**Background**

Commuters and road riders want eye protection without wearing separate glasses, which press on the temples and fog at stops. We need a vented adult bicycle helmet with an eye shield that can be taken off. It will be sold through bicycle shops and online, at about 60,000 a year.

**Goals**

- Fit adult heads from 550 to 590 mm round. The wearer adjusts the fit with one hand, helmet on, in steps of no more than 4 mm of circumference.
- The shield covers both eyes. It is at least 170 mm wide and reaches at least 40 mm below the helmet's brow edge, also over the nose.
- The shield comes off and goes on with one gloved hand and no tools, and stays put on rough roads and in gusts.
- Air flows over the head through at least ten openings, in at the front and out at the rear.
- Complete mass with shield: 280 g.

**Constraints**

- EN 1078: no more than 250 g of deceleration in the drops on flat and kerb anvils (5.42 and 4.57 m/s), and the strap drop test (4 kg through 0.6 m, at most 35 mm of stretch). The chin strap is at least 15 mm wide.
- The helmet with its shield on fits a retail carton 310 mm long and 250 mm wide inside.
- Outdoor use in sun and rain, from -20 to +50 °C.
- Factory cost of no more than €15 complete, packing excluded.
- Processes and suppliers are open.

## Design

**What the two drop tests ask**

A 4.7 kg headform at 5.42 m/s carries 69 J. At a steady 250 g it would stop in 6 mm, but foam under a round head starts with a small contact patch, so the real crush is two to three times as long. I plan for about 20 mm of foam at the thinnest free wall.

The strap test releases 4 × 9.81 × 0.6 = 23.5 J. If the strap uses the whole 35 mm of stretch, the peak is 2 × 23.5 / 0.035, or about 1,350 N, at the chin, or 675 N a side. From the lie of the straps I estimate up to 570 N on a front anchor and 340 N on a rear one.

**One size, and how much foam**

Two helmet sizes would each need less adjustment, but a second size means a second foam mould and forming tool. The cost aim decides for one size with an adjustable band.

The head hollow is 174 mm wide and 220 mm long, 621 mm round. At a 590 mm head, pads and fastening dots keep (621 - 590) / 2π = 4.9 of their 6 mm.

The foam could fill the carton. Going from 220 × 278 to 250 × 310 mm at the same height adds about 1.1 L before vents, or 80 g. With mass already the hardest target, I stay at about 220 × 280 mm, except where the anchors need a thicker wall.

The liner is expanded polystyrene at 75 g/L, which crushes at about 0.8 MPa. At 100 g/L its 1.95 L would weigh 195 g instead of 146 g and crush harder. The estimated peak on the flat anvil is 165 to 229 g, still to be tested.

**A skin the foam is moulded to**

An injection-moulded shell needs roughly 1.2 mm of wall. Polycarbonate sheet 1 mm thick, vacuum-formed, draws down to 0.48 mm and so weighs well under half as much. It also stays tough in the cold. Forming asks for sides that lean in and soft ribs; the windows are routed afterwards, with tips no sharper than 1.2 mm radius.

The beads are steamed directly against the shell, so no gluing follows. Twelve vents in six mirrored pairs lead to the head. Their ducts are cones, so that slides can draw out, and the hooded and side ones reach the head through separate throats.

**Holding the shield without a latch**

Snap clips would need aligning by feel, and a gloved hand must work them. Three pairs of 8 × 2 mm disc magnets centre the shield by themselves and let go at a forward pull. One magnet of each pair lies in a nylon seat in the brow, the other in an ASA cup behind the lens. An acetal stud snaps through lens and cup. The magnets are 0.1 mm apart, and I expect about 10 N a pair, to be measured.

The lens is injection-moulded polycarbonate, 1.5 mm thick and 196 mm across. The 6 mm cups stand it off the foam.

**Fitting the head in 3 mm steps**

Exchangeable pads would have to differ by 4 / 2π = 0.6 mm to give 4 mm steps, and can't be changed on the head. A dial at the nape can.

A 12-tooth pinion of module 1 lies between two racks on the tails of the band arms. It turns 120° each way from the middle, which moves each tail 25 mm, so the band changes by 50 mm. Twenty-four ratchet teeth give 15° a click: 2 × 6 × 0.262 = 3.1 mm of band.

The arms swing on pegs 95 mm either side of the centre. At 7.8° of swing the dial moves 95 × sin 7.8° = 13 mm each way. A springy hanger from a third peg carries it.

At 15 N in each arm the pinion sees 2 × 15 × 6 = 180 N·mm, about 10 N at the rim of the 35 mm knob. Two pawls hold the setting. To loosen, the knob first turns 14° freely while its cams draw the pawls out.

Arms, hanger, housing and cover are nylon. The pinion and pegs are acetal, which runs well against it. The knob is ASA for sunlight. All are injection moulded, with the teeth along the pull; the eyes of arms and hanger need side pins.

**Getting 570 N into soft foam**

At 0.8 MPa, 570 N needs 713 mm² of foam. A single bar 54 mm wide and 6.5 mm deep offers 351 mm². I use a moulded lattice of four rungs in glass-filled nylon, bearing on about 870 mm², good for 695 N. Three rungs would leave about 630 mm² and fail.

The strap is sewn round a beam of 8 × 3.6 mm at the lattice's foot, so no clip lies in the load path. With the strap leaning 38° inward, the beam sees about 55 MPa.

Below each ear a divider in glass-filled nylon joins the two legs. Its three bars are staggered, so the taut webbing slopes at only 34° between them.

**What is bought**

Polyester webbing 15 × 1.2 mm, magnets, a helmet buckle rated 900 N, the rubber keeper, a 2.9 × 9.5 mm tapping screw with washer, and hook-and-loop dots are all stock items. The comfort pads are die-cut from one 4 mm thickness; the chin pad is hot-pressed and sewn.

**Order of assembly**

1. Form and rout the shell.
2. Load shell, anchors, band sockets and magnet seats into the tool and steam the liner.
3. Glue in the brow magnets after the steam, with a polarity jig.
4. Lay arms and hanger in the dial housing, snap the cover on, add pinion and knob, and drive the screw. Stick on the nape pad.
5. Snap the three band pegs into their sockets, and press in the other pads.
6. Thread straps, dividers, keeper and buckle; sew the straps to the anchors and close the chin pad round the strap.
7. Fit studs, cups and magnets to the lens and set it on the brow.

**Check against the brief**

- Heads 550 to 590 mm: to be tested on heads; the band's 50 mm of travel exceeds the 40 mm range.
- Steps up to 4 mm, one hand: met, 3.1 mm.
- Shield cover: met, 196 mm wide and 47 mm below the brow edge at the nose.
- Shield off and on without tools: met. One gloved hand against a pull of up to about 30 N, and staying on over rough roads and in gusts: to be tested.
- Ten openings: met, twelve, six in the front half and six behind. The flow between them is to be tested.
- Mass 280 g: missed. The estimate is 346 g, of which the liner is 146, the shell 59, the anchors 37 and the shield with studs 35. Even without the shield it would be 311 g, so I ask the buyer: is about 370 g acceptable? That includes some 23 g for up to 15 mm more foam on four patches of 100 × 50 mm at the anchors.
- Impact: missed at the four anchors, where about 7 mm of foam stands against a crush of 12 to 18 mm, two to three times the 6 mm of a steady stop. Missed too at the three band sockets, with about 5 mm at the sides and 6 mm at the nape. Elsewhere to be tested.
- Strap drop: to be tested. The divider's bars are estimated at 68 to 74 MPa, at or above acetal's yield, so they are moulded in the anchors' glass-filled nylon, which holds about 100 MPa even when moist. All these forces assume the full 35 mm of stretch. At 35 × 570 / 695 = 29 mm a front anchor reaches its foam's limit, so stiffer straps would need a larger lattice.
- Strap width: 15 mm nominal, with nothing to spare. Met only if the webbing is ordered with no minus tolerance.
- Carton: met as modelled, about 280 × 220 mm. To be measured again with the thicker walls at the anchors, which could take up the whole 250 mm of width.
- Sun, rain and -20 to +50 °C: to be tested.
- Cost €15: not costed; parts, tools and labour must be priced at 60,000 a year before release. One size, a formed shell and stock bought parts serve it.

Only about 7 mm of foam lies between an anchor and the head, too little for a fall on that spot. The wall there must grow outward, and the anchors with it, into the 15 mm that the carton leaves on each side; drops aimed at the anchors must show how far. The three band sockets must move outward too, with their pegs.

Some weak spots stay open. The band has no height setting. An arm held rigidly would yield at about 20 N sideways on the knob, though in use it swings away first; a push on the fitted band must prove that, or the arms must be thicker than 1.5 mm. The pinion would yield if driven through a pawl, so the knob drives its lugs. Routing the shell takes five set-ups, and the cover's mould will wear where it shuts off beside the hooks, so it needs exchangeable inserts there.

The model that follows doesn't have the new walls or the moved sockets. It can't be released until they are in, walls and dividers have passed their drops, and the buyer has answered on mass.

design.py (build123d, millimetres) builds the pieces and their assembly, and ends with product, the parts list, where each made piece names the folder of its shop programs. Its other words: bodies: what moves as one, the first standing still; joins: how the copies of a body hold; joints: a tree, each at 0 in the pose drawn; holds_by: the pair that keeps a setting, or hand, or load; loose: taken away before the rest moves; flexible: thin and springy; stops: copies that meet at the end of a range; loops: pins that close a linkage; couples: gears, screws, belts and cables; followers: pushed along until they touch; order: each copy with the way it comes from, and how far; show: about six seconds of the product at work; stands: false if it is held, hung or bolted down; along: threaded on before the wire is fixed; flexes: a piece that bends as the hinge; pushed: stays until it is moved on; in_place: wound, tied or threaded where it sits; limbs: a latch, tab or flap that bends as part of its piece; carries: the load of its use; yearly: how many are made in a year; spec: the ratings, loads, sizes and flows of such a product. Part 1 of 2:

FILE: design.py
"""Vented in-mould bicycle helmet with a magnetic eye shield and a dial at the nape."""
import math
from bisect import bisect
from functools import cache
from itertools import accumulate, pairwise

from build123d import *


LIFT = 188  # the rim, which is z = 0 of the helmet, above the hanging buckle

# Dome. A place on it is two angles: along from brow (0) to nape (180), across from the centre line.
DOME = (110, 139, 128)  # half width, half length, height
DOME_Y, DOME_Z = 2, -10
FULL_TOP, FULL_SIDE, DOME_LEAN = 2.2, 2.9, 0.04  # how full the oval is at crown and sides (2 is an ellipse); draft of the sides
SHELL_EDGE = 10  # height of the shell's lower edge
SHEET, SHELL_T = 1, 0.48  # the sheet, and the wall that it is drawn down to
# The lines of the ribs at each station along, from the middle outward: centre rib (crest, shoulder, foot), valley, hood (crest, foot), slanting rib,
# long vent (two edges), side rib (lip, crease, edge), scoop (two edges), outer rib, gutter
RIB_ACROSS = {
    3: (0, 3, 5, 6, 6.5, 7, 7.5, 8.5, 9.5, 12, 17, 36, 38.5, 40, 42, 44, 50),
    13: (0, 3.5, 5.5, 6, 6.5, 7, 7.5, 8.5, 9.5, 12.5, 21.5, 37, 39, 41, 43, 45, 50),
    21: (0, 3.5, 6, 6.5, 7, 7.5, 8.5, 9.5, 14.5, 17, 26, 36.5, 38.5, 46, 48.5, 50, 54),
    32: (0, 4, 6.5, 7, 7.5, 8, 10, 12.5, 20.5, 23, 30.5, 36, 38, 50, 53, 56, 60),
    47: (0, 4, 6.5, 7.5, 8.5, 10.5, 14.5, 18, 24, 26.5, 33.5, 35.5, 37.5, 52, 55.5, 61, 65),
    60: (0, 4, 7, 8, 12, 18, 21.5, 24, 25.5, 28, 33.5, 35.5, 38, 51, 55.5, 63, 68),
    74: (0, 4, 7, 8, 16, 22.5, 25.5, 27, 28.5, 30.5, 34, 36.5, 39, 50, 55, 64, 69),
    90: (0, 4.5, 7, 8.5, 16, 23, 26, 27.5, 29, 31, 34.5, 37, 39.5, 50, 55, 64, 70),
    115: (0, 4.5, 7, 9, 15, 22, 25.5, 27.5, 29, 31, 34, 36.5, 39.5, 51, 55, 63, 68),
    143: (0, 4, 7, 8.5, 13, 19, 22, 24, 26, 28, 31, 33.5, 36.5, 46, 50, 56, 61),
    162: (0, 3.5, 6, 7.5, 10, 14, 17, 19, 21, 23, 26, 29, 32, 38, 42, 48, 54),
    177: (0, 3, 5, 6, 8, 11, 14, 16, 18, 20, 23, 26, 29, 34, 38, 44, 50),
}
RIB_HEIGHT = {
    3: (0,) * 17,
    13: (0.5, 0.5, 0, 0, 0, 0, 0, 0, 0, 0, 0.5, 0, 0, 0, 0, 0, 0),
    21: (2, 1.5, 0, -0.5, -0.5, -0.5, 0, -1, -1, 1, 1.5, 0, -2.5, -2.5, -0.5, 0, 0),
    32: (4, 3, 0, -0.5, 0, 0.5, 1.5, -0.5, -0.5, 2.5, 3.5, 1.5, -2.5, -3, 0, -0.5, 0.5),
    47: (5.5, 4, 0.5, -0.5, -0.5, 0.5, 3.5, 0, 0, 3.5, 4, 3, -1, -2, 1.5, -0.5, 0.5),
    60: (6, 4.5, 0, -1, 0, 1, 5, 3, 3, 5.5, 6, 5.5, 2, 0.5, 3, 0, 1),
    74: (6, 4.5, 0, -0.5, 5, 2.5, 2, 3, 4, 4.5, 5.5, 5.5, 5, 4.5, 3.5, 1, 1),
    90: (6.5, 5, 0, -1, 1.5, 0.5, 2.5, 3.5, 4, 5, 5, 5, 4, 3, 3, 0.5, 1),
    115: (7.5, 6, 0, -1.5, -2, -1.5, 4.5, 5, 5, 5, 5, 4, -1.5, -2.5, 1, -1, 0.5),
    143: (5.5, 4.5, 0, -1.5, -2, -1.5, 3.5, 4.5, 4.5, 4.5, 4, 3, -1.5, -2, 0.5, -1, 0),
    162: (2, 1.5, -0.5, -1, -1, -1, 1, 1.5, 1.5, 1.5, 1.5, 1, -1, -1, 0, -0.5, 0),
    177: (0,) * 17,
}
DOME_END, SECTIONS = 84, [*range(3, 87, 4), *range(87, 178, 9)]

# Shield, about its own upright axis at the height of the studs
VISOR = Pos(0, -35.5, 17.5) * Rot(6, 0, 0)
VISOR_R, VISOR_BOW, VISOR_T, VISOR_TOP = 101.5, 600, 1.5, 8  # radii across and upright, thickness, top edge
VISOR_EDGE = [(93.5, 5.5), (96.5, -4), (98, -16), (96, -29), (88, -45), (70.5, -58.5), (51.5, -66), (27, -71), (12.5, -65.5), (0, -61)]  # from the corner to the nose
VISOR_CORNER = 90
STUD_TURN = 58
STUD_D, STUD_H = 10, 3
SHANK_D, SHANK_FLATS, SHANK_PLAY, STUD_BARB, PRONG_T = 5.2, 3, 0.1, 0.3, 0.9
BARB_R = SHANK_D / 2 + SHANK_PLAY + STUD_BARB
CUP_D, CUP_FLOOR, CUP_H = 12, 2.3, 6
MAGNET_D, MAGNET_H, GLUE = 8, 2, 0.05  # disc magnet 8 x 2
SEAT_H, SEAT_FLANGE, SEAT_WALL, BLADE_TAPER = 6, 22, 1.5, 7
CUP_R = VISOR_R - VISOR_T - 0.2
SEAT_R = CUP_R - CUP_H
BROW_R, BROW_LOW = SEAT_R + 0.3, -14
BROW_CUT = [(-100, VISOR_TOP + 0.7), (20, VISOR_TOP + 0.7), (36, -20), (-100, -20)]  # the shield's bay, seen along a side stud

# Vents: the line on which the shell is routed, the radius of the tips; then corner, mid-arc, corner, ... as (along, across)
FRONT, TOP = Rot(0, 0, 30) * Rot(87, 0, 0), Rot(0, 0, 0)
SIDE = Location((0, 0, 0), VISOR.orientation) * Rot(0, 0, STUD_TURN) * Rot(90, 0, 0)
POINTED, ROUND, VENT_LIP = 1.2, 5.5, 1.4
VENTS = {
    "long": (FRONT, POINTED, [(13.5, 7.8), (30, 20.3), (63, 25.5), (37.5, 14.3)]),
    "hooded": (TOP, POINTED, [(45, 9.3), (55, 15.3), (65, 19.5), (68, 15.6), (66, 11.8), (55, 10)]),
    "side": (SIDE, POINTED, [(31, 47.3), (49, 51.5), (66, 41.5), (47.5, 44.5)]),
    "crown": (TOP, POINTED, [(84, 15.5), (93, 20.5), (103, 15), (93, 10.5)]),
    "rear": (TOP, ROUND, [(117, 16), (136, 21), (158, 12.5), (136, 10.5)]),
    "flank": (TOP, ROUND, [(90, 49), (110, 54), (132, 44), (112, 42)]),
}
# Their ducts in the foam are cones: the way that the mould draws out, the apex, and how far short of it the duct ends
DRAW_UP, DRAW_FORWARD, DRAW_BACK, DRAW_ASIDE = TOP, Rot(90, 0, 0), Rot(-90, 0, 0), Rot(0, 90, 0)
DUCTS = {"long": (DRAW_FORWARD, (32, 30, 52), 30), "hooded": (DRAW_UP, (27, -68, -165), 250), "side": (DRAW_ASIDE, (-60, -62, 56), 120),
         "crown": (DRAW_UP, (29, 10, -10), 80), "rear": (DRAW_BACK, (25, -20, 60), 30), "flank": (DRAW_ASIDE, (0, 42, 67), 20)}
# Throats that lead the hooded and the side ducts down to the head: middle of the roof, turn, length, width
THROATS = [((25, -46, 100), 76, 34, 11), ((61, -57, 70), 66, 30, 12)]

# Liner
FOAM_DENSITY = 75e-6
ROOM, ROOM_Z = (87, 110, 109), -12
RIM_TOP, RIM_LOW, RIM_ROUND = (107.5, 135), (103.5, 133), 3
SKIRT, SKIRT_FROM, SKIRT_TO, NAPE_ARCH, BAND_ROOM = 16, 30, 75, 72, (93, 134)

# Straps
WEB_W, WEB_T, WEB_SLOT, HEM = 15, 1.2, 16.5, 6  # 15 mm webbing
DOUBLE = 2 * WEB_T + 0.1
ANCHOR_W, ANCHOR_T, RUNGS, RUNG_T, RUNG_PITCH, STEM, ANCHOR_WALL = 54, 6.5, 4, 2.5, 10, 4, 1.5
BEAM_W, BEAM_T, BEAM_SLOT, TACK, NICHE_W, NICHE_BACK = 8, 3.6, 2.5, 23, 32, 4.5
BEAM_X = -SHELL_EDGE + RUNG_T / 2 + BEAM_SLOT + BEAM_W / 2
DIVIDER_L, DIVIDER_H, CHEEK = 26, 7, 2.6
MIDDLE_W, BAR_W, BAR_T, BAR_GAP, BAR_STEP, BAR_WRAP = 8, 5, 3.6, 3, 1.5, 34  # the bars, how far they stand off the middle plane, the webbing's slope between them
BAR_PITCH = (MIDDLE_W + BAR_W) / 2 + BAR_GAP
BUCKLE_W, BUCKLE_H, SOCKET_L, PLUG_L, BUCKLE_BAR, BUCKLE_SLOT, BUCKLE_WALL, BUCKLE_MOUTH = 21, 8, 32, 21, 3.5, 3, 1.3, 6
PLUG_BAR = PLUG_L - 1.5 * BUCKLE_BAR - BUCKLE_SLOT
CHIN_L, CHIN_W, CHIN_H, CUSHIONS, SEAM, SEAM_DEPTH = 76, 25.5, 14, 4, 2, 1
KEEPER_W, KEEPER_T, KEEPER_OUT = 2, 1.6, 7.5

# Band and dial. The racks are arcs about a point between the pegs, so the housing rides forward as they close
PEG_X, PEG_Y, PEG_D, PEG_PLAY, PEG_BARB, PEG_SLIT, PEG_HEAD, PEG_HEAD_D = 95, 16, 5, 0.1, 0.4, 1.4, 1.5, 8
PEG_FLOAT = 0.25  # end play under the barbs, so that they always snap open
BUSH_D, BUSH_BORE, BUSH_H, BUSH_FLANGE, CHAMBER_W, CHAMBER_H = 9, 4.2, 8, 28, 5.6, 2.8
EYE_D, EYE_H, EYE_GAP, EYE_SLOT = 9, 7, 0.3, 1.9
DIAL_Z, RACK_R, RACK_ARC, KNEE_R, KNEE_ARC = -29, 92, 32, 25, 32
BAND_T, BAND_W, TAIL_W, PLAY = 1.5, 12, 23, 0.2
HANGER_W, HANGER_T, HANGER_TOP, HANGER_OFFSET = 14, 1, 52, 5
PIN_D, PIN_Y, PIN_HOLE, TAB_TOP = 3.5, 21, 6, 24  # the hanger's pin, between tabs of housing and cover
MODULE, TEETH, SHIFT, BACKLASH, PRESSURE = 1, 12, 0.3, 0.2, 20
PITCH_R = MODULE * TEETH / 2
TIP_R, ROOT_R = PITCH_R + (1 + SHIFT) * MODULE, PITCH_R - (1.25 - SHIFT) * MODULE
DIAL_TURN = 120  # each way from the middle setting: 50 of band in all
WALL, CASE_L, CASE_W, RAIL = 1.8, 58, 32, 2.2
CHANNEL = BAND_T + 1.5 * PLAY  # half its depth
RAIL_Y = TAIL_W / 2 + PLAY
HOOK_X, HOOK_W, HOOK_T, HOOK_BARB = 21, 5, 1.2, 0.6
FLOOR = RACK_R + CHANNEL + WALL
WELL = 0.4  # the pinion's teeth reach so far into the housing's floor, past the inner rack
CLICKS, RATCHET_TIP, RATCHET_ROOT, RING_D, RING_H = 24, 12.7, 13.5, 30, 3
PAWL_Y, PAWL_T, PAWL_H, PAWL_ROOT, LUG_W, LUG_R, FREE_PLAY = 9.5, 1.2, 2.6, 4.5, 3, 12, 14
DOG, CAM = (3, 10.8, 8), (2, 11.5, 113)  # pins under the knob: diameter, radius, angle
KNOB_D, KNOB_T, KNOB_RIM, FLUTES = 35, 2, 4, 20
POST_D, PILOT_D, SCREW_L = 5.8, 2.4, 9.5  # for a 2.9 tapping screw
POST_TOP = FLOOR + RING_H + KNOB_T + 2 * PLAY

# Comfort pads: outer radius, length, width
PAD_T, DOT_D, DOT_T = 4, 12, 2
BROW_PAD, CROWN_PAD, SIDE_PAD, NAPE_PAD = (70.5, 125, 16), (110, 130, 22), (138, 70, 18), (RACK_R - CHANNEL - WALL - DOT_T, 64, 28)
PAD_CORNER, DRAFT = 6, 1
UPRIGHT = (Align.CENTER, Align.CENTER, Align.MIN)


def hang(x, y, z, slope, roll):
    """A place on a strap: x runs down the strap at that slope, y across it."""
    return Pos(x, y, z) * Rot(0, slope, 0) * Rot(roll, 0, 0)


HELMET = Pos(0, 0, LIFT)
STUDS = [VISOR * Rot(0, 0, turn) * Rot(90, 0, 0) for turn in (-STUD_TURN, 0, STUD_TURN)]
ANCHORS = [hang(side * x, y, 0, 90, side * roll) for side in (-1, 1) for x, y, roll in ((93, -30, 13), (57, 98, -47))]
TACK_LEANS = (-38, 28)  # front straps lean in; rear straps lean out, round the band
PEGS = [Pos(-PEG_X, PEG_Y, 0), Pos(PEG_X, PEG_Y, 0), Pos(0, PEG_Y + RACK_R - HANGER_OFFSET, HANGER_TOP) * Rot(0, 0, 90)]
DIAL = Plane((0, PEG_Y, DIAL_Z), (-1, 0, 0), (0, 1, 0)).location
LEFT_DIVIDER, RIGHT_DIVIDER = hang(-50, -8, -83.5, 89, 24), hang(62.5, -8, -99, 95, -58)
CHIN, TAIL_END, BUCKLE = hang(-14, -8, -145.5, 39.5, 35), hang(-54, -8, -113.5, 42, 25), hang(38, -10.5, -167, 115, 10)
LEFT_LEGS = (  # front and rear leg: points on the way, each with the direction of the webbing's width
    [((-65, -24, -30), (1, 7, 7)), ((-53, -19, -41), (6, 6, 5)), ((-48, -12, -58), (5, 9, 1))],
    [((-64, 102, -45), (9, -3, 0)), ((-59, 76, -53), (9, 0, -3)), ((-57, 42, -55), (4, 2, -8)), ((-55, 6, -61), (2, 8, -6))],
)
RIGHT_LEGS = (
    [((65, -24, -28), (0, 9, 2)), ((54, -20, -40), (-2, 9, 1)), ((54, -14, -59), (-5, 8, 0))],
    [((66, 102, -45), (-9, -3, 0)), ((63, 76, -54), (-9, 0, -2)), ((62, 42, -60), (-7, 2, -6)), ((62, 8, -74), (-7, 4, -5))],
)
BUCKLE_LOOP = [((60, -8, -126), (-5, 8, 0)), ((53.5, -11.5, -123), (-5, 8, 2))]
KEEPER = BUCKLE * Pos(PLUG_BAR, 0, -KEEPER_OUT) * Rot(0, -90, 0)
BROW = Pos(0, -34, -2) * Rot(79, 0, 0)  # the axes of the pads
CROWN = Pos(0, DOME_Y, ROOM_Z + ROOM[2] - DOT_T - CROWN_PAD[0]) * Rot(0, 0, 90)
TEMPLES = [Pos(0, DOME_Y, -12) * Rot(0, 0, turn) * Pos(0, 53, 0) * Rot(79, 0, 0) for turn in (-90, 90)]
DOTS = [place * Rot(0, turn, 0) * Pos(0, 0, pad[0]) for pad, place, turns in (
    (BROW_PAD, BROW, (-40, 0, 40)), (CROWN_PAD, CROWN, (-25, 0, 25)), (NAPE_PAD, DIAL, (-8, 8)), *[(SIDE_PAD, temple, (-9, 9)) for temple in TEMPLES]) for turn in turns]


def faired(table, along):
    """A table's row at any place, on fair curves through its stations."""
    stations = list(table)
    k = min(bisect(stations, along), len(stations) - 1)
    s0, s1, s2, s3 = stations[max(k - 2, 0)], stations[k - 1], stations[k], stations[min(k + 1, len(stations) - 1)]
    t = (along - s1) / (s2 - s1)
    return [b + (c - b) * t * t * (3 - 2 * t) + (s2 - s1) * t * (1 - t) * ((1 - t) * (c - a) / (s2 - s0) - t * (d - b) / (s3 - s1))
            for a, b, c, d in zip(table[s0], table[s1], table[s2], table[s3])]


def rib_lines(along):
    """(across, height) of each line, and on down to the dome's end."""
    lines = list(zip(faired(RIB_ACROSS, along), faired(RIB_HEIGHT, along)))
    return lines + [((lines[-1][0] + DOME_END) / 2, 0), (DOME_END, 0)]


def on_dome(along, across, height):
    a, b = math.radians(across), math.radians(along)
    x, y, z = math.sin(a), -math.cos(a) * math.cos(b), math.cos(a) * math.sin(b)
    full = FULL_TOP + (FULL_SIDE - FULL_TOP) * x * x
    r = (math.hypot(x, y) ** full + z**full) ** (-1 / full)
    lean = 1 - DOME_LEAN * (r * z + (DOME_Z - SHELL_EDGE) / DOME[2])
    point = Vector(DOME[0] * x * lean, DOME[1] * y, DOME[2] * z) * r
    return point + point.normalized() * height + Vector(0, DOME_Y, DOME_Z)


def on_skin(along, across):
    (a0, h0), (a1, h1) = next(pair for pair in pairwise(rib_lines(along)) if pair[1][0] > across)
    return on_dome(along, across, h0 + (h1 - h0) * (across - a0) / (a1 - a0))


def arch(along, inset):
    """A section from ear to ear, in five tangent lengths."""
    half = [p for (a0, h0), (a1, h1) in pairwise(rib_lines(along)) for p in (((a0 + a1) / 2, (h0 + h1) / 2), (a1, h1))]
    poles = [on_dome(along, a, h - inset) for a, h in [(-a, h) for a, h in half[::-1]] + rib_lines(along)[:1] + half]
    spans = len(poles) - 3
    knots, step = [0] * 3 + list(range(spans + 1)) + [spans] * 3, spans // 5
    return [Edge.make_bspline(poles[k:k + step + 3], knots[k:k + step + 7], 3) for k in range(0, spans, step)]


@cache
def dome(inset):
    """All that lies under the skin, lofted from brow to nape."""
    arches = [arch(along, inset) for along in SECTIONS]
    return Solid.make_loft([Wire([*a, Edge.make_line(a[-1] @ 1, a[0] @ 0)]) for a in arches])


def above_edge():
    return Solid.make_box(400, 400, 200, Plane((-200, -200, SHELL_EDGE)))


def both(shape):
    return [shape, shape.mirror(Plane.YZ)]


def vent_outline(name):
    """A vent's outline square to its line, with two heights on that line: 4 above its highest point, and its lowest point."""
    view, tip, places = VENTS[name]
    points = [Plane(view).to_local_coords(on_skin(*place)) for place in places]
    flat = [(p.X, p.Y) for p in points + points[:1]]
    with BuildSketch() as outline:
        with BuildLine():
            for k in range(0, len(points), 2):
                ThreePointArc(*flat[k:k + 3])
        make_face()
        fillet(outline.vertices(), tip)
    return outline.face(), max(p.Z for p in points) + 4, min(p.Z for p in points)


def inside(name, margin):
    """The edges that run round a vent, a margin inside its outline."""
    edges = vent_outline(name)[0].outer_wire().offset_2d(-margin).edges()
    return Wire([edge for edge in edges if edge.length > 0.001]).order_edges()


def vent_window(name, reach=10):
    """The routed opening in the shell."""
    outline, top, low = vent_outline(name)
    return VENTS[name][0] * Solid.extrude(Pos(0, 0, low - 8) * outline, (0, 0, top - low + 8 + reach))


def under(view, point):
    """Where a line of the router, through a point of its plane, leaves the sheet."""
    return dome(SHELL_T).find_intersection_points(Axis(Plane(view).from_local_coords((point.X, point.Y, 200)), -Plane(view).z_dir))[0][0]


def vent_duct(name, reach=5):
    """The passage through the foam: a cone through the lip that shows inside the shell's window."""
    draw, apex, short = DUCTS[name]
    sides = [[Plane(draw).to_local_coords(under(VENTS[name][0], edge @ (k / 6))) for k in range(7)] for edge in inside(name, VENT_LIP)]
    apex = Plane(draw).to_local_coords(Vector(apex))
    levels = max(p.Z for side in sides for p in side) + reach, apex.Z + short
    rims = [Wire([Edge.make_spline([apex + (p - apex) * ((z - apex.Z) / (p.Z - apex.Z)) for p in side]) for side in sides]) for z in levels]
    return draw * Solid.make_loft(rims)


def bay_outline():
    with BuildSketch() as outline:
        Polygon(*BROW_CUT[::-1], align=None)
        fillet(outline.vertices().group_by(Axis.Y)[-1].sort_by(Axis.X)[-1], 8)
    return outline.face()


@cache
def bay():
    """The room that the shield takes out of shell and brow."""
    with BuildPart() as room:
        add(both(STUDS[2] * Solid.extrude(Pos(0, 0, 30) * bay_outline(), (0, 0, 90))))
        with Locations(VISOR):
            Cylinder(BROW_R, 100, mode=Mode.SUBTRACT)
            Cylinder(VISOR_R + 15, 100, mode=Mode.INTERSECT)
        with Locations(*seats()):  # flats, with which the magnet seats lie flush
            with Locations((0, BROW_CUT[0][1], 0)):
                Box(2 * CUP_D, BROW_CUT[0][1] - BROW_CUT[-1][1], 2, align=(Align.CENTER, Align.MAX, Align.MIN))
    return room.part


def make_shell():
    arches = [(arch(along, 0), arch(along, SHELL_T)) for along in SECTIONS]
    with BuildPart() as shell:
        add(Solid.make_loft([Wire([*a, Edge.make_line(a[-1] @ 1, b[-1] @ 1), *b, Edge.make_line(b[0] @ 0, a[0] @ 0)]) for a, b in arches]))
        add(above_edge(), mode=Mode.INTERSECT)
        add([cut for name in VENTS for cut in both(vent_window(name))] + [bay()], mode=Mode.SUBTRACT)
    return shell.part


@cache
def head_room():
    with BuildPart() as room:
        Sphere(1)
        scale(by=ROOM)
    return Pos(0, DOME_Y, ROOM_Z) * room.part


@cache
def rim():
    """The bare foam under the shell: it follows the shield at the brow, and drops behind the ears."""
    brow = [(VISOR * Pos(0, y, BROW_LOW)).position for y in (-120, 0)]
    temple = brow[0].Y - brow[0].Z * (brow[1].Y - brow[0].Y) / (brow[1].Z - brow[0].Z)
    with BuildPart() as band:
        for z, half_axes in ((SHELL_EDGE, RIM_TOP), (-SKIRT - 1, RIM_LOW)):
            with BuildSketch(Plane((0, DOME_Y, z))):
                Ellipse(*half_axes)
        loft()
        with BuildSketch(Plane.YZ):
            with BuildLine() as edge:
                FilletPolyline((brow[0].Y, brow[0].Z), (temple, 0), (SKIRT_FROM, 0), (SKIRT_TO, -SKIRT), (160, -SKIRT), radius=50)
                Polyline((160, -SKIRT), (160, 30), (brow[0].Y, 30), (brow[0].Y, brow[0].Z))
            make_face()
        extrude(amount=DOME[0] + 5, both=True, mode=Mode.INTERSECT)
        fillet([e for e in band.edges() if e.bounding_box().max.Z < 1 and e.geom_type != GeomType.LINE], RIM_ROUND)
        for z, grow in ((0, 0), (-SKIRT - 2, 1)):  # room for the band
            with BuildSketch(Plane.XY.offset(z)):
                Ellipse(BAND_ROOM[0] + grow, BAND_ROOM[1] + grow)
                split(bisect_by=Plane.XZ, keep=Keep.BOTTOM)
        loft(mode=Mode.SUBTRACT)
        with BuildSketch(Plane.XZ.offset(-80)):  # arch over the dial
            with Locations((0, -SKIRT)):
                Trapezoid(2 * NAPE_ARCH + 2 * SKIRT, 2 * SKIRT, 50)
        extrude(amount=-80, mode=Mode.SUBTRACT)
    return band.part


def seats():
    return [stud * Pos(0, 0, SEAT_R) for stud in STUDS]


def throat(roof, turn, length, width):
    with BuildPart() as room:
        with BuildSketch(Plane(roof)):
            SlotOverall(length, width, rotation=turn)
        extrude(amount=-roof[2], taper=-DRAFT)
    return room.part


def niche():
    """It opens an anchor's beam to the outside, where the strap is threaded in."""
    with BuildPart() as room:
        for x, grow, back in ((-SHELL_EDGE, 0, NICHE_BACK), (0, 0.5, NICHE_BACK + 0.5), (SKIRT + 2, 1.5, NICHE_BACK + 2 * SKIRT)):
            with BuildSketch(Plane.YZ.offset(x)):
                with Locations((0, -back)):
                    Rectangle(NICHE_W + grow, back + 20 + grow, align=(Align.CENTER, Align.MIN))
        loft(ruled=True)
    return room.part

def hanger_room():
    """A channel up the back wall, deeper at the rim, where the hanger swings furthest."""
    with BuildPart() as room:
        for z, grow, swing in ((HANGER_TOP, 4, 3), (-1, 6, 14)):
            with BuildSketch(Plane((0, PEG_Y + RACK_R + swing, z))):
                RectangleRounded(HANGER_W + grow, 40, RIM_ROUND, align=(Align.CENTER, Align.MAX))
        loft()
    return room.part


def cored():
    """What the mould's core keeps free of foam."""
    pairs = [*(throat(*sizes) for sizes in THROATS), *(place * niche() for place in ANCHORS[2:])]
    return [bay(), head_room(), hanger_room(), *(room for pair in pairs for room in both(pair)), *(place * socket_nest() for place in PEGS), *(place * seat_blade() for place in seats())]


def moulded_in():
    """The room that anchors, sockets and seats take."""
    return [place * body for places, body in ((ANCHORS, anchor_body()), (PEGS, socket_body()), (seats(), seat_body())) for place in places]

def make_liner():
    with BuildPart() as liner:
        add(dome(SHELL_T))
        add(above_edge(), mode=Mode.INTERSECT)
        add(rim())
        add([cut for name in VENTS for cut in both(vent_duct(name))] + cored(), mode=Mode.SUBTRACT)
        add(moulded_in(), mode=Mode.SUBTRACT)
    return liner.part


def lens(inset, sweep=170):
    """All that lies behind the shield's face."""
    low, high = -90, 30
    with BuildPart() as body:
        with BuildSketch(Plane.YZ):
            with BuildLine():
                face = ThreePointArc(*[(-VISOR_R + VISOR_BOW - math.sqrt((VISOR_BOW - inset) ** 2 - z * z), z) for z in (low, 0, high)])
                Polyline(face @ 1, (0, high), (0, low), face @ 0)
            make_face()
        revolve(axis=Axis.Z, revolution_arc=sweep)
    return Rot(0, 0, -sweep / 2) * body.part


def stud_holes():
    """Holes with two flats, which keep the studs from turning and let each find its magnet sideways."""
    with BuildPart() as hole:
        with BuildSketch(Plane.XY.offset(VISOR_R - 2.5)) as outline:
            Circle(BARB_R + SHANK_PLAY)
            Rectangle(STUD_D, SHANK_FLATS + 2 * SHANK_PLAY, mode=Mode.INTERSECT)
            fillet(outline.edges().filter_by(GeomType.LINE).vertices(), 0.5)
        extrude(amount=4)
    return [VISOR.inverse() * stud * hole.part for stud in STUDS]


def make_shield():
    with BuildSketch(Plane.XZ) as outline:
        with BuildLine():
            Line((0, VISOR_TOP), (VISOR_CORNER, VISOR_TOP))
            Spline((VISOR_CORNER, VISOR_TOP), *VISOR_EDGE, tangents=((1, 0), (-1, 0)), tangent_scalars=(1, 1))
            mirror(about=Plane.YZ)
        make_face()
    face = lens(0).faces().sort_by(SortBy.AREA)[-1] & extrude(outline.sketch, VISOR_R + 5, dir=(0, -1, 0))
    with BuildPart() as shield:
        thicken(face, -VISOR_T)
        add(stud_holes(), mode=Mode.SUBTRACT)
    return shield.part


def make_stud():
    """Its split shank snaps through shield and cup; z = 0 lies on the shield."""
    grip, r = VISOR_R - CUP_R + CUP_FLOOR + 0.05, SHANK_D / 2
    with BuildPart() as stud:
        with BuildSketch(Plane.XZ) as section:
            Polygon((0, STUD_H), (0, -grip - 1.3), (r - 0.1, -grip - 1.3), (BARB_R, -grip - 0.3), (BARB_R, -grip), (r, -grip), (r, 0),
                    (STUD_D / 2, 0.05), (STUD_D / 2, STUD_H - 0.1), align=None)
            fillet(section.vertices().group_by(Axis.X)[-1].sort_by(Axis.Y)[-1], 0.8)
        revolve(axis=Axis.Z)
        with Locations((0, 0, 0.05 - STUD_H)):
            Box(SHANK_D - 2 * PRONG_T, STUD_D, 2 * STUD_H, mode=Mode.SUBTRACT)
            with GridLocations(0, SHANK_FLATS + 2, 1, 2):
                Box(STUD_D, 2, 2 * STUD_H, mode=Mode.SUBTRACT)
    return stud.part


def magnet_pocket():
    return Solid.make_cylinder(MAGNET_D / 2 + GLUE, MAGNET_H + GLUE, Plane.YX)


def make_cup():
    """It holds a magnet behind the shield; the magnet's face is z = 0."""
    with BuildPart() as cup:
        with BuildSketch():
            Circle(CUP_D / 2)
        extrude(amount=-CUP_H, taper=DRAFT)
        add(magnet_pocket(), mode=Mode.SUBTRACT)
        CounterBoreHole(SHANK_D / 2 + SHANK_PLAY, MAGNET_D / 2 - 0.6, CUP_H - CUP_FLOOR)
    return cup.part


def seat_blade():
    """A blade of the liner's core. The seat is pushed down on it, which wedges its face against the core."""
    with BuildPart() as blade:
        with BuildSketch(Plane.XZ.offset(-2)):
            with Locations((0, -SEAT_H - 0.4)):
                Rectangle(4, 2)
        extrude(amount=4 - BROW_LOW, taper=-BLADE_TAPER)
    return blade.part


def seat_body():
    with BuildPart() as seat:
        with BuildSketch():
            Circle(CUP_D / 2)
        extrude(amount=-SEAT_H, taper=-DRAFT)
        with BuildSketch(Plane.XY.offset(-SEAT_H)):  # the flange that keys into the foam
            SlotOverall(SEAT_FLANGE, CUP_D + 2)
        extrude(amount=SEAT_WALL)
        add(seat_blade(), mode=Mode.SUBTRACT)
    return seat.part


def make_seat():
    with BuildPart() as seat:
        add(seat_body())
        add(magnet_pocket(), mode=Mode.SUBTRACT)
    return seat.part


def make_magnet():
    with BuildPart() as magnet:
        Cylinder(MAGNET_D / 2, MAGNET_H, align=UPRIGHT)
        chamfer(magnet.edges().filter_by(GeomType.CIRCLE), 0.15)
    return magnet.part


@cache
def anchor_body():
    """A lattice whose deep rungs lie across the strap's pull, with windows for the foam to grow through."""
    high, wing, foot = (RUNGS - 1) * RUNG_PITCH + RUNG_T, (ANCHOR_W - WEB_SLOT) / 2 - STEM - RUNG_T, BEAM_X + BEAM_W / 2
    with BuildPart() as anchor:
        with Locations((-SHELL_EDGE - (high - RUNG_T) / 2, 0)) as middle:
            Box(high - RUNG_T, WEB_SLOT + STEM, ANCHOR_WALL)
        with BuildSketch():
            with Locations(*middle.locations):
                RectangleRounded(high, ANCHOR_W, RUNG_T + 1)
                with GridLocations(RUNG_PITCH, 0, RUNGS - 1, 1):
                    RectangleRounded(RUNG_PITCH - RUNG_T, WEB_SLOT, 1, mode=Mode.SUBTRACT)
                with GridLocations(RUNG_PITCH, WEB_SLOT + 2 * STEM + wing, RUNGS - 1, 2):
                    RectangleRounded(RUNG_PITCH - RUNG_T, wing, 1, mode=Mode.SUBTRACT)
            with Locations((foot, 0)):
                RectangleRounded(foot + SHELL_EDGE + 1, WEB_SLOT + 2 * STEM, 2, align=(Align.MAX, Align.CENTER))
        extrude(amount=ANCHOR_T / 2, both=True, taper=DRAFT)
    return anchor.part


def make_anchor():
    """The strap is looped round its beam and bar-tacked."""
    with BuildPart() as anchor:
        add(anchor_body())
        with BuildSketch():
            with Locations((RUNG_T / 2 - SHELL_EDGE, 0)):
                RectangleRounded(2 * BEAM_W, WEB_SLOT, 0.7, align=(Align.MIN, Align.CENTER))
        extrude(amount=ANCHOR_T / 2, both=True, taper=-DRAFT, mode=Mode.SUBTRACT)
        with BuildSketch(Plane.XZ):
            with Locations((BEAM_X - 0.02, 0)):
                SlotOverall(BEAM_W, BEAM_T)
        extrude(amount=(WEB_SLOT + STEM) / 2, both=True)
    return anchor.part


def make_divider():
    """Three bars between two oval cheeks; they are staggered, so that a taut strap bears lightly on them."""
    with BuildPart() as divider:
        with BuildSketch():
            with Locations(*[(0, side * (WEB_SLOT + CHEEK) / 2) for side in (-1, 1)]):
                RectangleRounded(DIVIDER_L, CHEEK, 1)
        extrude(amount=DIVIDER_H / 2, both=True, taper=2 * DRAFT)
        with BuildSketch(Plane.XZ):
            SlotOverall(DIVIDER_L + 1, DIVIDER_H - 0.2)
        extrude(amount=WEB_SLOT, both=True, mode=Mode.INTERSECT)
        with BuildSketch(Plane.XZ):
            with Locations((0, -BAR_STEP)):
                SlotOverall(MIDDLE_W, BAR_T)
            with Locations((-BAR_PITCH, BAR_STEP), (BAR_PITCH, BAR_STEP)):
                SlotOverall(BAR_W, BAR_T)
        extrude(amount=WEB_SLOT / 2 + 0.5, both=True)
    return divider.part


def make_buckle_socket():
    deep = SOCKET_L - 1.6 * BUCKLE_BAR - BUCKLE_SLOT
    with BuildPart() as socket:
        with BuildSketch():
            with Locations((-SOCKET_L / 2, 0)):
                RectangleRounded(SOCKET_L, BUCKLE_W, 2)
            with Locations(*[(-14, side * 13) for side in (-1, 1)]):  # bays where fingers reach the prongs
                Ellipse(7.5, 5.5, mode=Mode.SUBTRACT)
        extrude(amount=BUCKLE_H / 2, both=True)
        with BuildSketch(Plane.XZ):
            Polygon((0, -BUCKLE_H / 2), (0, BUCKLE_H / 2), (-16, BUCKLE_H / 2), (-SOCKET_L, 1.7), (-SOCKET_L, -1.7), (-16, -BUCKLE_H / 2), align=None)
        extrude(amount=BUCKLE_W, both=True, mode=Mode.INTERSECT)
        with Locations((-deep / 2, 0)):
            Box(deep, BUCKLE_W - 3.4, BUCKLE_H - 3 * BUCKLE_WALL, mode=Mode.SUBTRACT)
        with Locations((-BUCKLE_MOUTH - 7.5, 0)):
            Box(15, BUCKLE_W + 1, BUCKLE_H - 3 * BUCKLE_WALL, mode=Mode.SUBTRACT)
        with Locations((-SOCKET_L + BUCKLE_BAR + BUCKLE_SLOT / 2, 0)):
            Box(BUCKLE_SLOT, WEB_SLOT, BUCKLE_H, mode=Mode.SUBTRACT)
    return socket.part


def make_buckle_plug():
    arm, catch = BUCKLE_W / 2 - 1.9, -BUCKLE_MOUTH - 0.2
    with BuildPart() as plug:
        with BuildSketch():  # two prongs, each with a shoulder behind the socket's mouth, and the guide between them
            with BuildLine():
                Polyline((-14, arm - 1.8), (1, arm - 1.8), (1, arm), (catch, arm), (catch, BUCKLE_W / 2))
                Spline((catch, BUCKLE_W / 2), (-14, BUCKLE_W / 2 - 0.6), (-22, 5))
                Polyline((-22, 5), (-22, 3.5), (-14, arm - 1.8))
            make_face()
            mirror(about=Plane.XZ)
            with Locations((-8, 0)):
                Rectangle(18, 2.5)
        extrude(amount=(BUCKLE_H - 3 * BUCKLE_WALL) / 2 - 0.2, both=True)
        with BuildSketch(Plane.XZ):
            with Locations((PLUG_L / 2 + 0.05, 0)):
                RectangleRounded(PLUG_L - 0.1, BUCKLE_H, 1)
        extrude(amount=BUCKLE_W / 2, both=True)
        with Locations((PLUG_BAR, 0)):  # the ladder lock
            Box(2 * BUCKLE_SLOT + BUCKLE_BAR, WEB_SLOT, BUCKLE_H, mode=Mode.SUBTRACT)
        with Locations((PLUG_BAR, 0, (BUCKLE_H - BUCKLE_BAR) / 2 - 0.1)):
            Cylinder(BUCKLE_BAR / 2, WEB_SLOT, rotation=(90, 0, 0))
    return plug.part


def make_keeper():
    with BuildPart() as keeper:
        with BuildSketch(Plane.YZ):
            RectangleRounded(WEB_W + 2 * KEEPER_T, 2 * DOUBLE + 0.1 + 2 * KEEPER_T, KEEPER_T)
            Rectangle(WEB_W, 2 * DOUBLE + 0.1, mode=Mode.SUBTRACT)
        extrude(amount=KEEPER_W / 2, both=True)
    return keeper.part


def make_chin_pad():
    """One of the two quilted halves that are sewn round the strap."""
    pitch = (CHIN_L - SEAM) / CUSHIONS
    with BuildPart() as pad:
        with BuildSketch(Plane.YZ):
            RectangleRounded(CHIN_W, CHIN_H, CHIN_H / 2 - 0.5)
        extrude(amount=(pitch - SEAM) / 2, both=True)
        fillet(pad.edges().filter_by(Plane.YZ), 1.5 * SEAM_DEPTH)
    with BuildPart() as half:
        with GridLocations(pitch, 0, CUSHIONS, 1):
            add(pad.part)
        with BuildSketch(Plane.YZ):
            RectangleRounded(CHIN_W - 2 * SEAM_DEPTH, CHIN_H - 2 * SEAM_DEPTH, CHIN_H / 2 - 0.5 - SEAM_DEPTH)
        extrude(amount=CHIN_L / 2, both=True)
        Box(CHIN_L, WEB_W + 0.6, 2 * DOUBLE + 0.1, mode=Mode.SUBTRACT)
        split(bisect_by=Plane.XY)
    return half.part


def weave(place, thick, radius, *points):
    """Webbing round the bars of a fitting, from its path in the fitting's side view; and the places of its two ends."""
    with BuildPart() as web:
        with BuildLine(Plane.XZ) as path:
            FilletPolyline(*points, radius=radius)
        line = path.wire()
        with BuildSketch(Plane(line @ 0, (0, 1, 0), line % 0)):
            Rectangle(WEB_W, thick)
        sweep(path=line)
    ends = [Plane(line @ t, line % t, (line % t).cross(Vector(0, 1, 0))).location for t in (0, 1)]
    return place * web.solid(), place * ends[0], place * ends[1]


def span(start, end, thick, via=()):
    """Webbing that hangs free between two places."""
    start, end = Plane(start), Plane(end)
    points = [start.origin, *(Vector(p) for p, _ in via), end.origin]
    widths = [start.y_dir, *(Vector(w).normalized() for _, w in via), end.y_dir]
    steps = [0, *accumulate((b - a).length for a, b in zip(points, points[1:]))]
    middle = Edge.make_spline(points, [start.x_dir, end.x_dir], parameters=steps, scale=False)
    twist = Edge.make_spline([p + w for p, w in zip(points, widths)], [start.x_dir, end.x_dir], parameters=steps, scale=False)
    sections, count = [Plane(start.origin, start.y_dir, start.x_dir)], 5 + int(steps[-1] / 7)
    for k in range(1, count):
        at, way = middle @ (k / count), middle % (k / count)
        side = twist @ (k / count) - at
        sections.append(Plane(at, side - way * way.dot(side), way))
    return Solid.make_loft([Wire.make_rect(WEB_W, thick, p) for p in sections + [Plane(end.origin, end.y_dir, end.x_dir)]])


def upper_strap(anchors, divider, legs, side):
    """The Y from two anchors through a divider; and the place where it leaves the divider."""
    over, loop, flat = (BAR_T + DOUBLE) / 2 - BAR_STEP, (BEAM_T + WEB_T) / 2, (DOUBLE - WEB_T) / 2
    crest, dip = ((MIDDLE_W + BAR_GAP) / 2 + k * over / math.tan(math.radians(BAR_WRAP)) for k in (-1, 1))
    turn, knee = BEAM_X - (BEAM_W + WEB_T) / 2 - 0.1, BEAM_X + BEAM_W / 2
    through, top, low = weave(divider, DOUBLE, over + BAR_STEP - 0.05, (-12, -over), (-dip, -over), (-crest, over), (crest, over), (dip, -over), (12, -over))
    pieces = [through]
    for anchor, lean, via, ply in zip(anchors, TACK_LEANS, legs, (-side, side)):
        c, s = math.cos(math.radians(lean)), side * math.sin(math.radians(lean))
        tack = [(knee + 3 + x * c - z * s, x * s + z * c) for x, z in ((TACK + 2, -flat), (2, -flat), (2, flat), (TACK + 3, flat))]
        sewn, _, mouth = weave(anchor, WEB_T, loop - 0.05, *tack[:2], (knee - 1, -loop), (turn, -loop), (turn, loop), (knee - 1, loop), *tack[2:])
        pieces += [sewn, span(mouth, top * Pos(0, 0, ply * flat), WEB_T, via)]
    return pieces, low


def make_left_strap():
    """Both legs run on together through the chin pad, round the plug's bar, and back as the tail."""
    pieces, low = upper_strap(ANCHORS[:2], LEFT_DIVIDER, LEFT_LEGS, -1)
    ply, bar, reach = DOUBLE / 2 + 0.05, (BUCKLE_BAR + BUCKLE_SLOT) / 2, KEEPER_OUT + (BUCKLE_H + DOUBLE) / 2 - 0.1
    mouth, heel = CHIN * Pos(-CHIN_L / 2, 0, 0), CHIN * Pos(CHIN_L / 2, 0, 0)
    loop, *_ = weave(KEEPER, DOUBLE, bar - 0.05, (KEEPER_W, ply), (3.5, ply), (7, bar), (reach, bar), (reach, -bar), (7, -bar), (3.5, -ply), (KEEPER_W, -ply))
    fourfold = [span(a, b, 2 * DOUBLE + 0.1) for a, b in ((mouth, heel), (heel, KEEPER * Pos(-KEEPER_W, 0, 0)), (KEEPER * Pos(-KEEPER_W, 0, 0), KEEPER * Pos(KEEPER_W, 0, 0)))]
    hem = TAIL_END * Pos(-HEM / 2, 0, -WEB_T / 2) * Box(HEM, WEB_W, DOUBLE + WEB_T)  # turned over and stitched, so that it can't slip out of the plug
    return loop.fuse(*pieces, *fourfold, hem, span(low, mouth * Pos(0, 0, ply), DOUBLE), span(TAIL_END, mouth * Pos(0, 0, -ply), DOUBLE), glue=True, tol=0.001)


def make_right_strap():
    """One length, looped through the buckle's socket."""
    pieces, low = upper_strap(ANCHORS[2:], RIGHT_DIVIDER, RIGHT_LEGS, 1)
    slot, bar, ply = -SOCKET_L + BUCKLE_BAR + WEB_T / 2, 3, (DOUBLE - WEB_T) / 2
    loop, first, last = weave(BUCKLE, WEB_T, 0.8, (-SOCKET_L - 2, bar), (slot, bar), (slot, -bar), (-SOCKET_L - 2, -bar))
    return loop.fuse(*pieces, span(low * Pos(0, 0, ply), first, WEB_T, BUCKLE_LOOP[:1]), span(low * Pos(0, 0, -ply), last * Rot(0, 180, 0), WEB_T, BUCKLE_LOOP[1:]), glue=True, tol=0.001)


def socket_body():
    """A closed bush under a flange that the foam grows round."""
    with BuildPart() as socket:
        with BuildSketch():
            Circle(BUSH_D / 2)
        extrude(amount=BUSH_H + CHAMBER_H, taper=-DRAFT)
        with BuildSketch(Plane.XY.offset(BUSH_H + CHAMBER_H)):
            SlotOverall(BUSH_FLANGE, BUSH_D + 1, rotation=90)
        extrude(amount=SEAT_WALL)
        Cylinder(BUSH_BORE / 2, BUSH_H + CHAMBER_H, align=UPRIGHT, mode=Mode.SUBTRACT)
    return socket.part


def barb_chamber():
    with BuildPart() as chamber:
        with BuildSketch(Plane.XZ.offset(BUSH_D / 2 + 1)):
            with Locations((0, BUSH_H + CHAMBER_H / 2)):
                Rectangle(CHAMBER_W, CHAMBER_H)
        extrude(amount=-3 * BUSH_D)
    return chamber.part


def socket_nest():
    """The liner's core holds the socket here, and covers both mouths of its chamber against the foam."""
    with BuildPart() as nest:
        with BuildSketch(Plane.XY.offset(BUSH_H + CHAMBER_H)):
            RectangleRounded(CHAMBER_W + 1, BUSH_D + 5, 1)
        extrude(amount=-BUSH_H - CHAMBER_H - 1, taper=-DRAFT)
    return nest.part


def make_band_socket():
    with BuildPart() as socket:
        add(socket_body())
        add(barb_chamber(), mode=Mode.SUBTRACT)
    return socket.part


def make_peg():
    """It goes up through an eye of the band and snaps open in the socket's chamber."""
    r, head, catch = BUSH_BORE / 2 - PEG_PLAY, -EYE_H - 2 * EYE_GAP, BUSH_H + PEG_FLOAT
    barb = BUSH_BORE / 2 + PEG_BARB
    with BuildPart() as peg:
        with BuildSketch(Plane.XZ):
            Polygon((0, head - PEG_HEAD), (PEG_HEAD_D / 2, head - PEG_HEAD + 0.2), (PEG_HEAD_D / 2, head - 0.05), (PEG_D / 2, head), (PEG_D / 2, 0), (r, 0), (r, catch), (barb, catch),
                    (barb, catch + 0.4), (r - 0.4, catch + 2.2), (0, catch + 2.2), align=None)
        revolve(axis=Axis.Z)
        with BuildSketch(Plane.YZ):  # the slit between the prongs, and a core through the pivot
            with Locations((0, BUSH_H)):
                SlotOverall(2 * BUSH_H - 2, PEG_SLIT, rotation=90)
            with Locations((0, head / 2)):
                SlotOverall(EYE_H - 1.5, PEG_SLIT, rotation=90)
        extrude(amount=PEG_D, both=True, mode=Mode.SUBTRACT)
        with Locations((r + 0.5, 0, catch + 1), (-r - 0.5, 0, catch + 1)):
            Box(2, 2 * PEG_D, 3, mode=Mode.SUBTRACT)
    return peg.part


def band_line(side):
    """The middle of an arm, seen from above, in the dial's XZ: rack, knee and run to the eye."""
    r = RACK_R + side * (BAND_T + PLAY) / 2
    with BuildLine() as line:
        rack = CenterArc((0, 0), r, 90 + side * RACK_ARC, -side * 2 * RACK_ARC)
        knee = JernArc(rack @ 1, rack % 1, KNEE_R, -side * KNEE_ARC)
        TangentArc(knee @ 1, (side * (PEG_X - EYE_D / 2 + 1.1), -1.1), tangent=knee % 1)
    return line.wire()


def eye_plane(side):
    return Plane((side * PEG_X, -DIAL_Z - EYE_GAP - EYE_H / 2, 0), (1, 0, 0), (0, 1, 0))


def eye_outline(side, d):
    """The inner arm's eye is a little oblong, since the eyes draw together as the arms swing."""
    with BuildSketch(eye_plane(side)) as outline:
        if side > 0:
            Circle(d / 2)
        else:
            with Locations((-EYE_SLOT / 2, 0)):
                SlotOverall(d + EYE_SLOT, d)
    return outline.sketch.face()


def eye_bore(side):
    return Solid.extrude(Pos(0, -EYE_H / 2 - 1, 0) * eye_outline(side, PEG_D + 2 * PEG_PLAY), (0, 30, 0))


def make_arm(side):
    """A slotted tail with teeth along one edge, and an eye for the peg."""
    travel, top = math.radians(DIAL_TURN) * PITCH_R, -DIAL_Z - EYE_GAP
    pitch, lean = math.pi * MODULE, math.tan(math.radians(PRESSURE))
    slot_r, tooth_y = TIP_R + 0.25 * MODULE, ROOT_R + 0.25 * MODULE
    tip = pitch / 4 - MODULE * lean - BACKLASH / 4
    root = tip + (slot_r + 0.2 - tooth_y) * lean
    with BuildPart() as arm:
        with BuildSketch(Plane.XZ):
            add(band_line(side).offset_2d(BAND_T / 2, side=Side.BOTH))
            make_face()
        extrude(amount=TAIL_W, both=True)
        with BuildSketch():
            with BuildLine():
                end = ThreePointArc((-side * travel, TAIL_W / 2), (-side * (travel + TAIL_W / 2 + 1), 0), (-side * travel, -TAIL_W / 2))
                FilletPolyline(end @ 1, (side * 54, -TAIL_W / 2), (side * 80, top - 2 - BAND_W), (side * 88, top - EYE_H), (side * 100, top - EYE_H), radius=8)
                FilletPolyline(end @ 0, (side * 54, TAIL_W / 2), (side * 82, top), (side * 100, top), radius=20)
                Line((side * 100, top), (side * 100, top - EYE_H))
            make_face()
            SlotCenterToCenter(2 * (travel + TIP_R - slot_r), 2 * slot_r, mode=Mode.SUBTRACT)
            with Locations(*[((k + 0.5) * pitch, 0) for k in range(-5, 5)]):
                Polygon((-tip, -tooth_y), (-root, -slot_r - 0.2), (root, -slot_r - 0.2), (tip, -tooth_y), align=None, rotation=90 - 90 * side)
        extrude(amount=RACK_R + 5, mode=Mode.INTERSECT)
        extrude(eye_outline(side, EYE_D), EYE_H / 2, both=True)
        add(eye_bore(side), mode=Mode.SUBTRACT)
    return arm.part

def hanger_bore():
    return Solid.make_cylinder(PEG_D / 2 + PEG_PLAY, 30, Plane((0, HANGER_TOP - DIAL_Z - EYE_H - 1, RACK_R - HANGER_OFFSET), z_dir=(0, 1, 0)))


def make_hanger():
    """A springy strip that carries the dial from the third peg, and bends as the dial rides forward."""
    top, foot = HANGER_TOP - DIAL_Z - EYE_GAP, RAIL_Y + RAIL + 1
    with BuildPart() as hanger:
        with BuildSketch(Plane.XY.offset(RACK_R)):
            with Locations((0, (top + foot) / 2)):
                RectangleRounded(HANGER_W, top - foot, 2)
            with Locations((0, PIN_Y + PIN_D / 2 + 2 * PLAY)):  # its foot rises as it bends
                RectangleRounded(PIN_HOLE, PIN_HOLE, PIN_D / 2, align=(Align.CENTER, Align.MAX), mode=Mode.SUBTRACT)
        extrude(amount=HANGER_T / 2, both=True)
        with BuildSketch(Plane((0, top, RACK_R - HANGER_OFFSET), (1, 0, 0), (0, -1, 0))):
            Circle(EYE_D / 2)
            Polygon((-EYE_D / 2, 0), (EYE_D / 2, 0), (EYE_D / 2 + 0.1, HANGER_OFFSET), (-EYE_D / 2 - 0.1, HANGER_OFFSET), align=None)
        extrude(amount=EYE_H)
        add(hanger_bore(), mode=Mode.SUBTRACT)
    return hanger.part

def ring(inner, outer):
    """The room between two radii about the racks' axis."""
    with BuildPart() as room:
        with BuildSketch(Plane.XZ):
            Circle(outer)
            Circle(inner, mode=Mode.SUBTRACT)
        extrude(amount=2 * CASE_W, both=True)
    return room.part


def hook_places():
    return [(x, y) for x in (-HOOK_X, HOOK_X) for y in (-RAIL_Y - RAIL + HOOK_T / 2, RAIL_Y + RAIL - HOOK_T / 2)]


def make_housing():
    """A curved plate with two rails for the tails, a post for pinion and knob, and a pin for the hanger."""
    back, start = RACK_R - CHANNEL - WALL, RACK_R - 10
    with BuildPart() as rails:
        with BuildSketch(Plane.XY.offset(start)):
            with GridLocations(0, 2 * RAIL_Y + RAIL, 1, 2):
                Rectangle(CASE_L - 4, RAIL + 0.2)
        extrude(amount=15, taper=DRAFT / 2)
        add(ring(back + 1, RACK_R + CHANNEL), mode=Mode.INTERSECT)
    with BuildPart() as housing:
        with BuildSketch(Plane.XY.offset(start)):
            RectangleRounded(CASE_L, CASE_W + 1, 4)
            RectangleRounded(HANGER_W, TAB_TOP, 4, align=(Align.CENTER, Align.MIN))
        extrude(amount=15, taper=DRAFT / 2)
        add(ring(back, back + WALL), mode=Mode.INTERSECT)
        add(rails.part)
        with BuildSketch(Plane.XY.offset(back + WALL - WELL)):  # the pinion's well
            Circle(TIP_R + 2 * PLAY)
        extrude(amount=WALL, mode=Mode.SUBTRACT)
        with BuildSketch(Plane.XY.offset(start)):  # slots for the cover's hooks
            with Locations(*[(x, y - math.copysign(0.45, y)) for x, y in hook_places()]):
                Rectangle(HOOK_W + 0.4, HOOK_T + 1.1)
        extrude(amount=15, taper=-DRAFT / 2, mode=Mode.SUBTRACT)
        with BuildSketch(Plane.XY.offset(back + 0.5)):
            Circle(POST_D / 2)
        extrude(amount=POST_TOP - back - 0.5, taper=DRAFT / 2)
        with BuildSketch(Plane.XY.offset(back + 0.5)):
            with Locations((0, PIN_Y)):
                Circle(PIN_D / 2)
        extrude(amount=WALL + 2 * CHANNEL - 0.6, taper=DRAFT / 2)
        with BuildSketch(Plane.XY.offset(POST_TOP)):
            Circle(PILOT_D / 2)
        extrude(amount=-SCREW_L - 0.5, taper=DRAFT / 2, mode=Mode.SUBTRACT)
    return housing.part


def pawl_tip():
    return -math.sqrt((RATCHET_ROOT - 0.1) ** 2 - PAWL_Y**2)


def make_cover():
    """It closes the rails, keeps the hanger on its pin, snaps into the housing and carries the ratchet ring."""
    edge, catch, inner = RAIL_Y + RAIL, RACK_R - CHANNEL - WALL - 0.05, RACK_R + CHANNEL
    with BuildPart() as hooks:
        with BuildSketch(Plane.YZ):
            Polygon((edge, inner + 1), (edge - HOOK_T - 0.1, inner + 1), (edge - HOOK_T, catch - 1.8), (edge - 0.3, catch - 1.8), (edge + 0.1 + HOOK_BARB, catch - 0.3), (edge + 0.1 + HOOK_BARB, catch),
                    (edge, catch), align=None)
            mirror(about=Plane.YZ)
        revolve(axis=Axis.Y)
        with BuildSketch(Plane.XY.offset(FLOOR)):
            with GridLocations(2 * HOOK_X, 0, 2, 1):
                Rectangle(HOOK_W, CASE_W)
        extrude(amount=-15, taper=DRAFT / 2, mode=Mode.INTERSECT)
    notch = Vector(pawl_tip() - 0.1, PAWL_Y + 0.05)
    crest = Vector(notch.X, math.sqrt(RATCHET_TIP**2 - notch.X**2))
    with BuildPart() as cover:
        with BuildSketch(Plane.XY.offset(FLOOR)):
            RectangleRounded(CASE_L - 4, 2 * edge, 2)
            RectangleRounded(HANGER_W, TAB_TOP, 4, align=(Align.CENTER, Align.MIN))
        extrude(amount=-10)
        add(ring(inner, FLOOR), mode=Mode.INTERSECT)
        with BuildSketch(Plane.XY.offset(FLOOR - 5)):
            Circle(RING_D / 2 + 0.1)
        extrude(amount=5 + RING_H, taper=DRAFT)
        add(ring(1, inner), mode=Mode.SUBTRACT)
        with BuildSketch(Plane.XY.offset(FLOOR)):
            Polygon(*[p.rotate(Axis.Z, 360 * k / CLICKS) for k in range(CLICKS) for p in (notch, crest)], align=None)
        extrude(amount=RING_H, mode=Mode.SUBTRACT)
        with Locations((0, 0, FLOOR)):
            Hole(TIP_R + PLAY, 5)
        add(hooks.part)
    return cover.part


def make_pinion():
    """Involute teeth under a hub with two lugs, each with a springy pawl."""
    base = PITCH_R * math.cos(math.radians(PRESSURE))
    involute = lambda r: math.degrees(math.sqrt(max(r * r / base**2 - 1, 0)) - math.acos(min(base / r, 1)))
    half = math.degrees((math.pi * MODULE / 2 + 2 * SHIFT * MODULE * math.tan(math.radians(PRESSURE)) - BACKLASH / 2) / (2 * PITCH_R)) + involute(PITCH_R)
    flank = [Vector(r, 0).rotate(Axis.Z, half - involute(r)) for r in (base, (base + TIP_R) / 2, TIP_R)]
    stop = Vector(1, 0).rotate(Axis.Z, 2 * DOG[2] + FREE_PLAY)
    with BuildSketch() as tooth:
        with BuildLine():
            ThreePointArc(*flank)
            Polyline(flank[0], flank[0] * 0.8, (flank[0].X * 0.8, 0))
            Line(flank[2], (flank[2].X, 0))
            mirror(about=Plane.XZ)
        make_face()
    with BuildPart() as pinion:
        with BuildSketch(Plane.XY.offset(FLOOR + 0.1)):
            Circle(ROOT_R)
            with PolarLocations(0, TEETH):
                add(tooth.sketch)
        extrude(amount=-WALL - 2 * CHANNEL - WELL)
        with BuildSketch(Plane.XY.offset(FLOOR + 0.1)):
            Circle(TIP_R)
            with PolarLocations(0, 2):
                Polygon((ROOT_R, -LUG_W), (LUG_R, -LUG_W), (LUG_R, 0), (ROOT_R, 0), align=None)
                Polygon(stop * ROOT_R, stop * LUG_R, (PAWL_ROOT + 1.9, PAWL_Y), (pawl_tip(), PAWL_Y), (pawl_tip(), PAWL_Y - PAWL_T), (PAWL_ROOT, PAWL_Y - PAWL_T),
                        (PAWL_ROOT + 0.7, PAWL_Y - PAWL_T - 0.7), align=None)
        extrude(amount=PAWL_H)
        with BuildSketch(Plane.XY.offset(FLOOR + 0.1)):  # the collar by which the knob keeps it in mesh
            Circle(ROOT_R)
        extrude(amount=RING_H)
        with BuildSketch(Plane.XY.offset(FLOOR + RING_H + PLAY)):
            Circle(POST_D / 2 + PLAY / 4)
        extrude(amount=-10, taper=-DRAFT / 2, mode=Mode.SUBTRACT)
    return pinion.part


def make_knob():
    """Its cams draw the pawls in during the free play; its dogs drive the lugs."""
    under = FLOOR + RING_H + PLAY
    with BuildPart() as knob:
        with BuildSketch(Plane.XY.offset(FLOOR + PLAY)):
            Circle(KNOB_D / 2)
        extrude(amount=RING_H + KNOB_T + KNOB_RIM, taper=DRAFT)
        fillet(knob.edges().group_by(Axis.Z)[-1], 0.8)
        with PolarLocations(KNOB_D / 2 + 1.3, FLUTES, 180 / FLUTES):
            with Locations((0, 0, under)):
                Cone(1.8, 2.1, 14, mode=Mode.SUBTRACT)
        with BuildSketch(Plane.XY.offset(FLOOR + PLAY + RING_H + KNOB_T)):  # the dish in which the screw lies
            Circle(RING_D / 2 - 0.2)
        extrude(amount=KNOB_RIM, taper=-2 * DRAFT, mode=Mode.SUBTRACT)
        with BuildSketch(Plane.XY.offset(under)):
            Circle(RING_D / 2 + PLAY)
        extrude(amount=-RING_H, mode=Mode.SUBTRACT)
        with BuildSketch(Plane.XY.offset(under)):
            for d, r, turn in (DOG, CAM):
                with PolarLocations(r, 2, turn):
                    Circle(d / 2)
        extrude(amount=0.2 - RING_H)
        Cylinder(POST_D / 2 + PLAY / 4, 3 * FLOOR, mode=Mode.SUBTRACT)
    return knob.part


def make_washer():
    with BuildPart() as washer:
        with BuildSketch():
            Circle(4.5)
            Circle(1.6, mode=Mode.SUBTRACT)
        extrude(amount=0.8)
    return washer.part


def make_screw():
    with BuildPart() as screw:
        with BuildSketch(Plane.XZ):
            Polygon((0, -SCREW_L), (0.3, -SCREW_L), (1.45, 2.3 - SCREW_L), (1.45, 0), (2.75, 0), (2.75, 1.4), (1.8, 2.4), (0, 2.4), align=None)
        revolve(axis=Axis.Z)
    return screw.part


def make_pad(radius, length, width):
    """A flat strip with round corners, as it lies curved in the helmet."""
    turn = math.degrees(length / (radius - PAD_T / 2))
    with BuildPart() as pad:
        with BuildSketch(Plane(Rot(0, -turn / 2, 0) * Plane.YZ.location)):
            with Locations((0, radius - PAD_T / 2)):
                Rectangle(width, PAD_T)
        revolve(axis=Axis.Y, revolution_arc=turn)
        fillet(pad.edges().group_by(SortBy.LENGTH)[0], PAD_CORNER)
    return pad.part
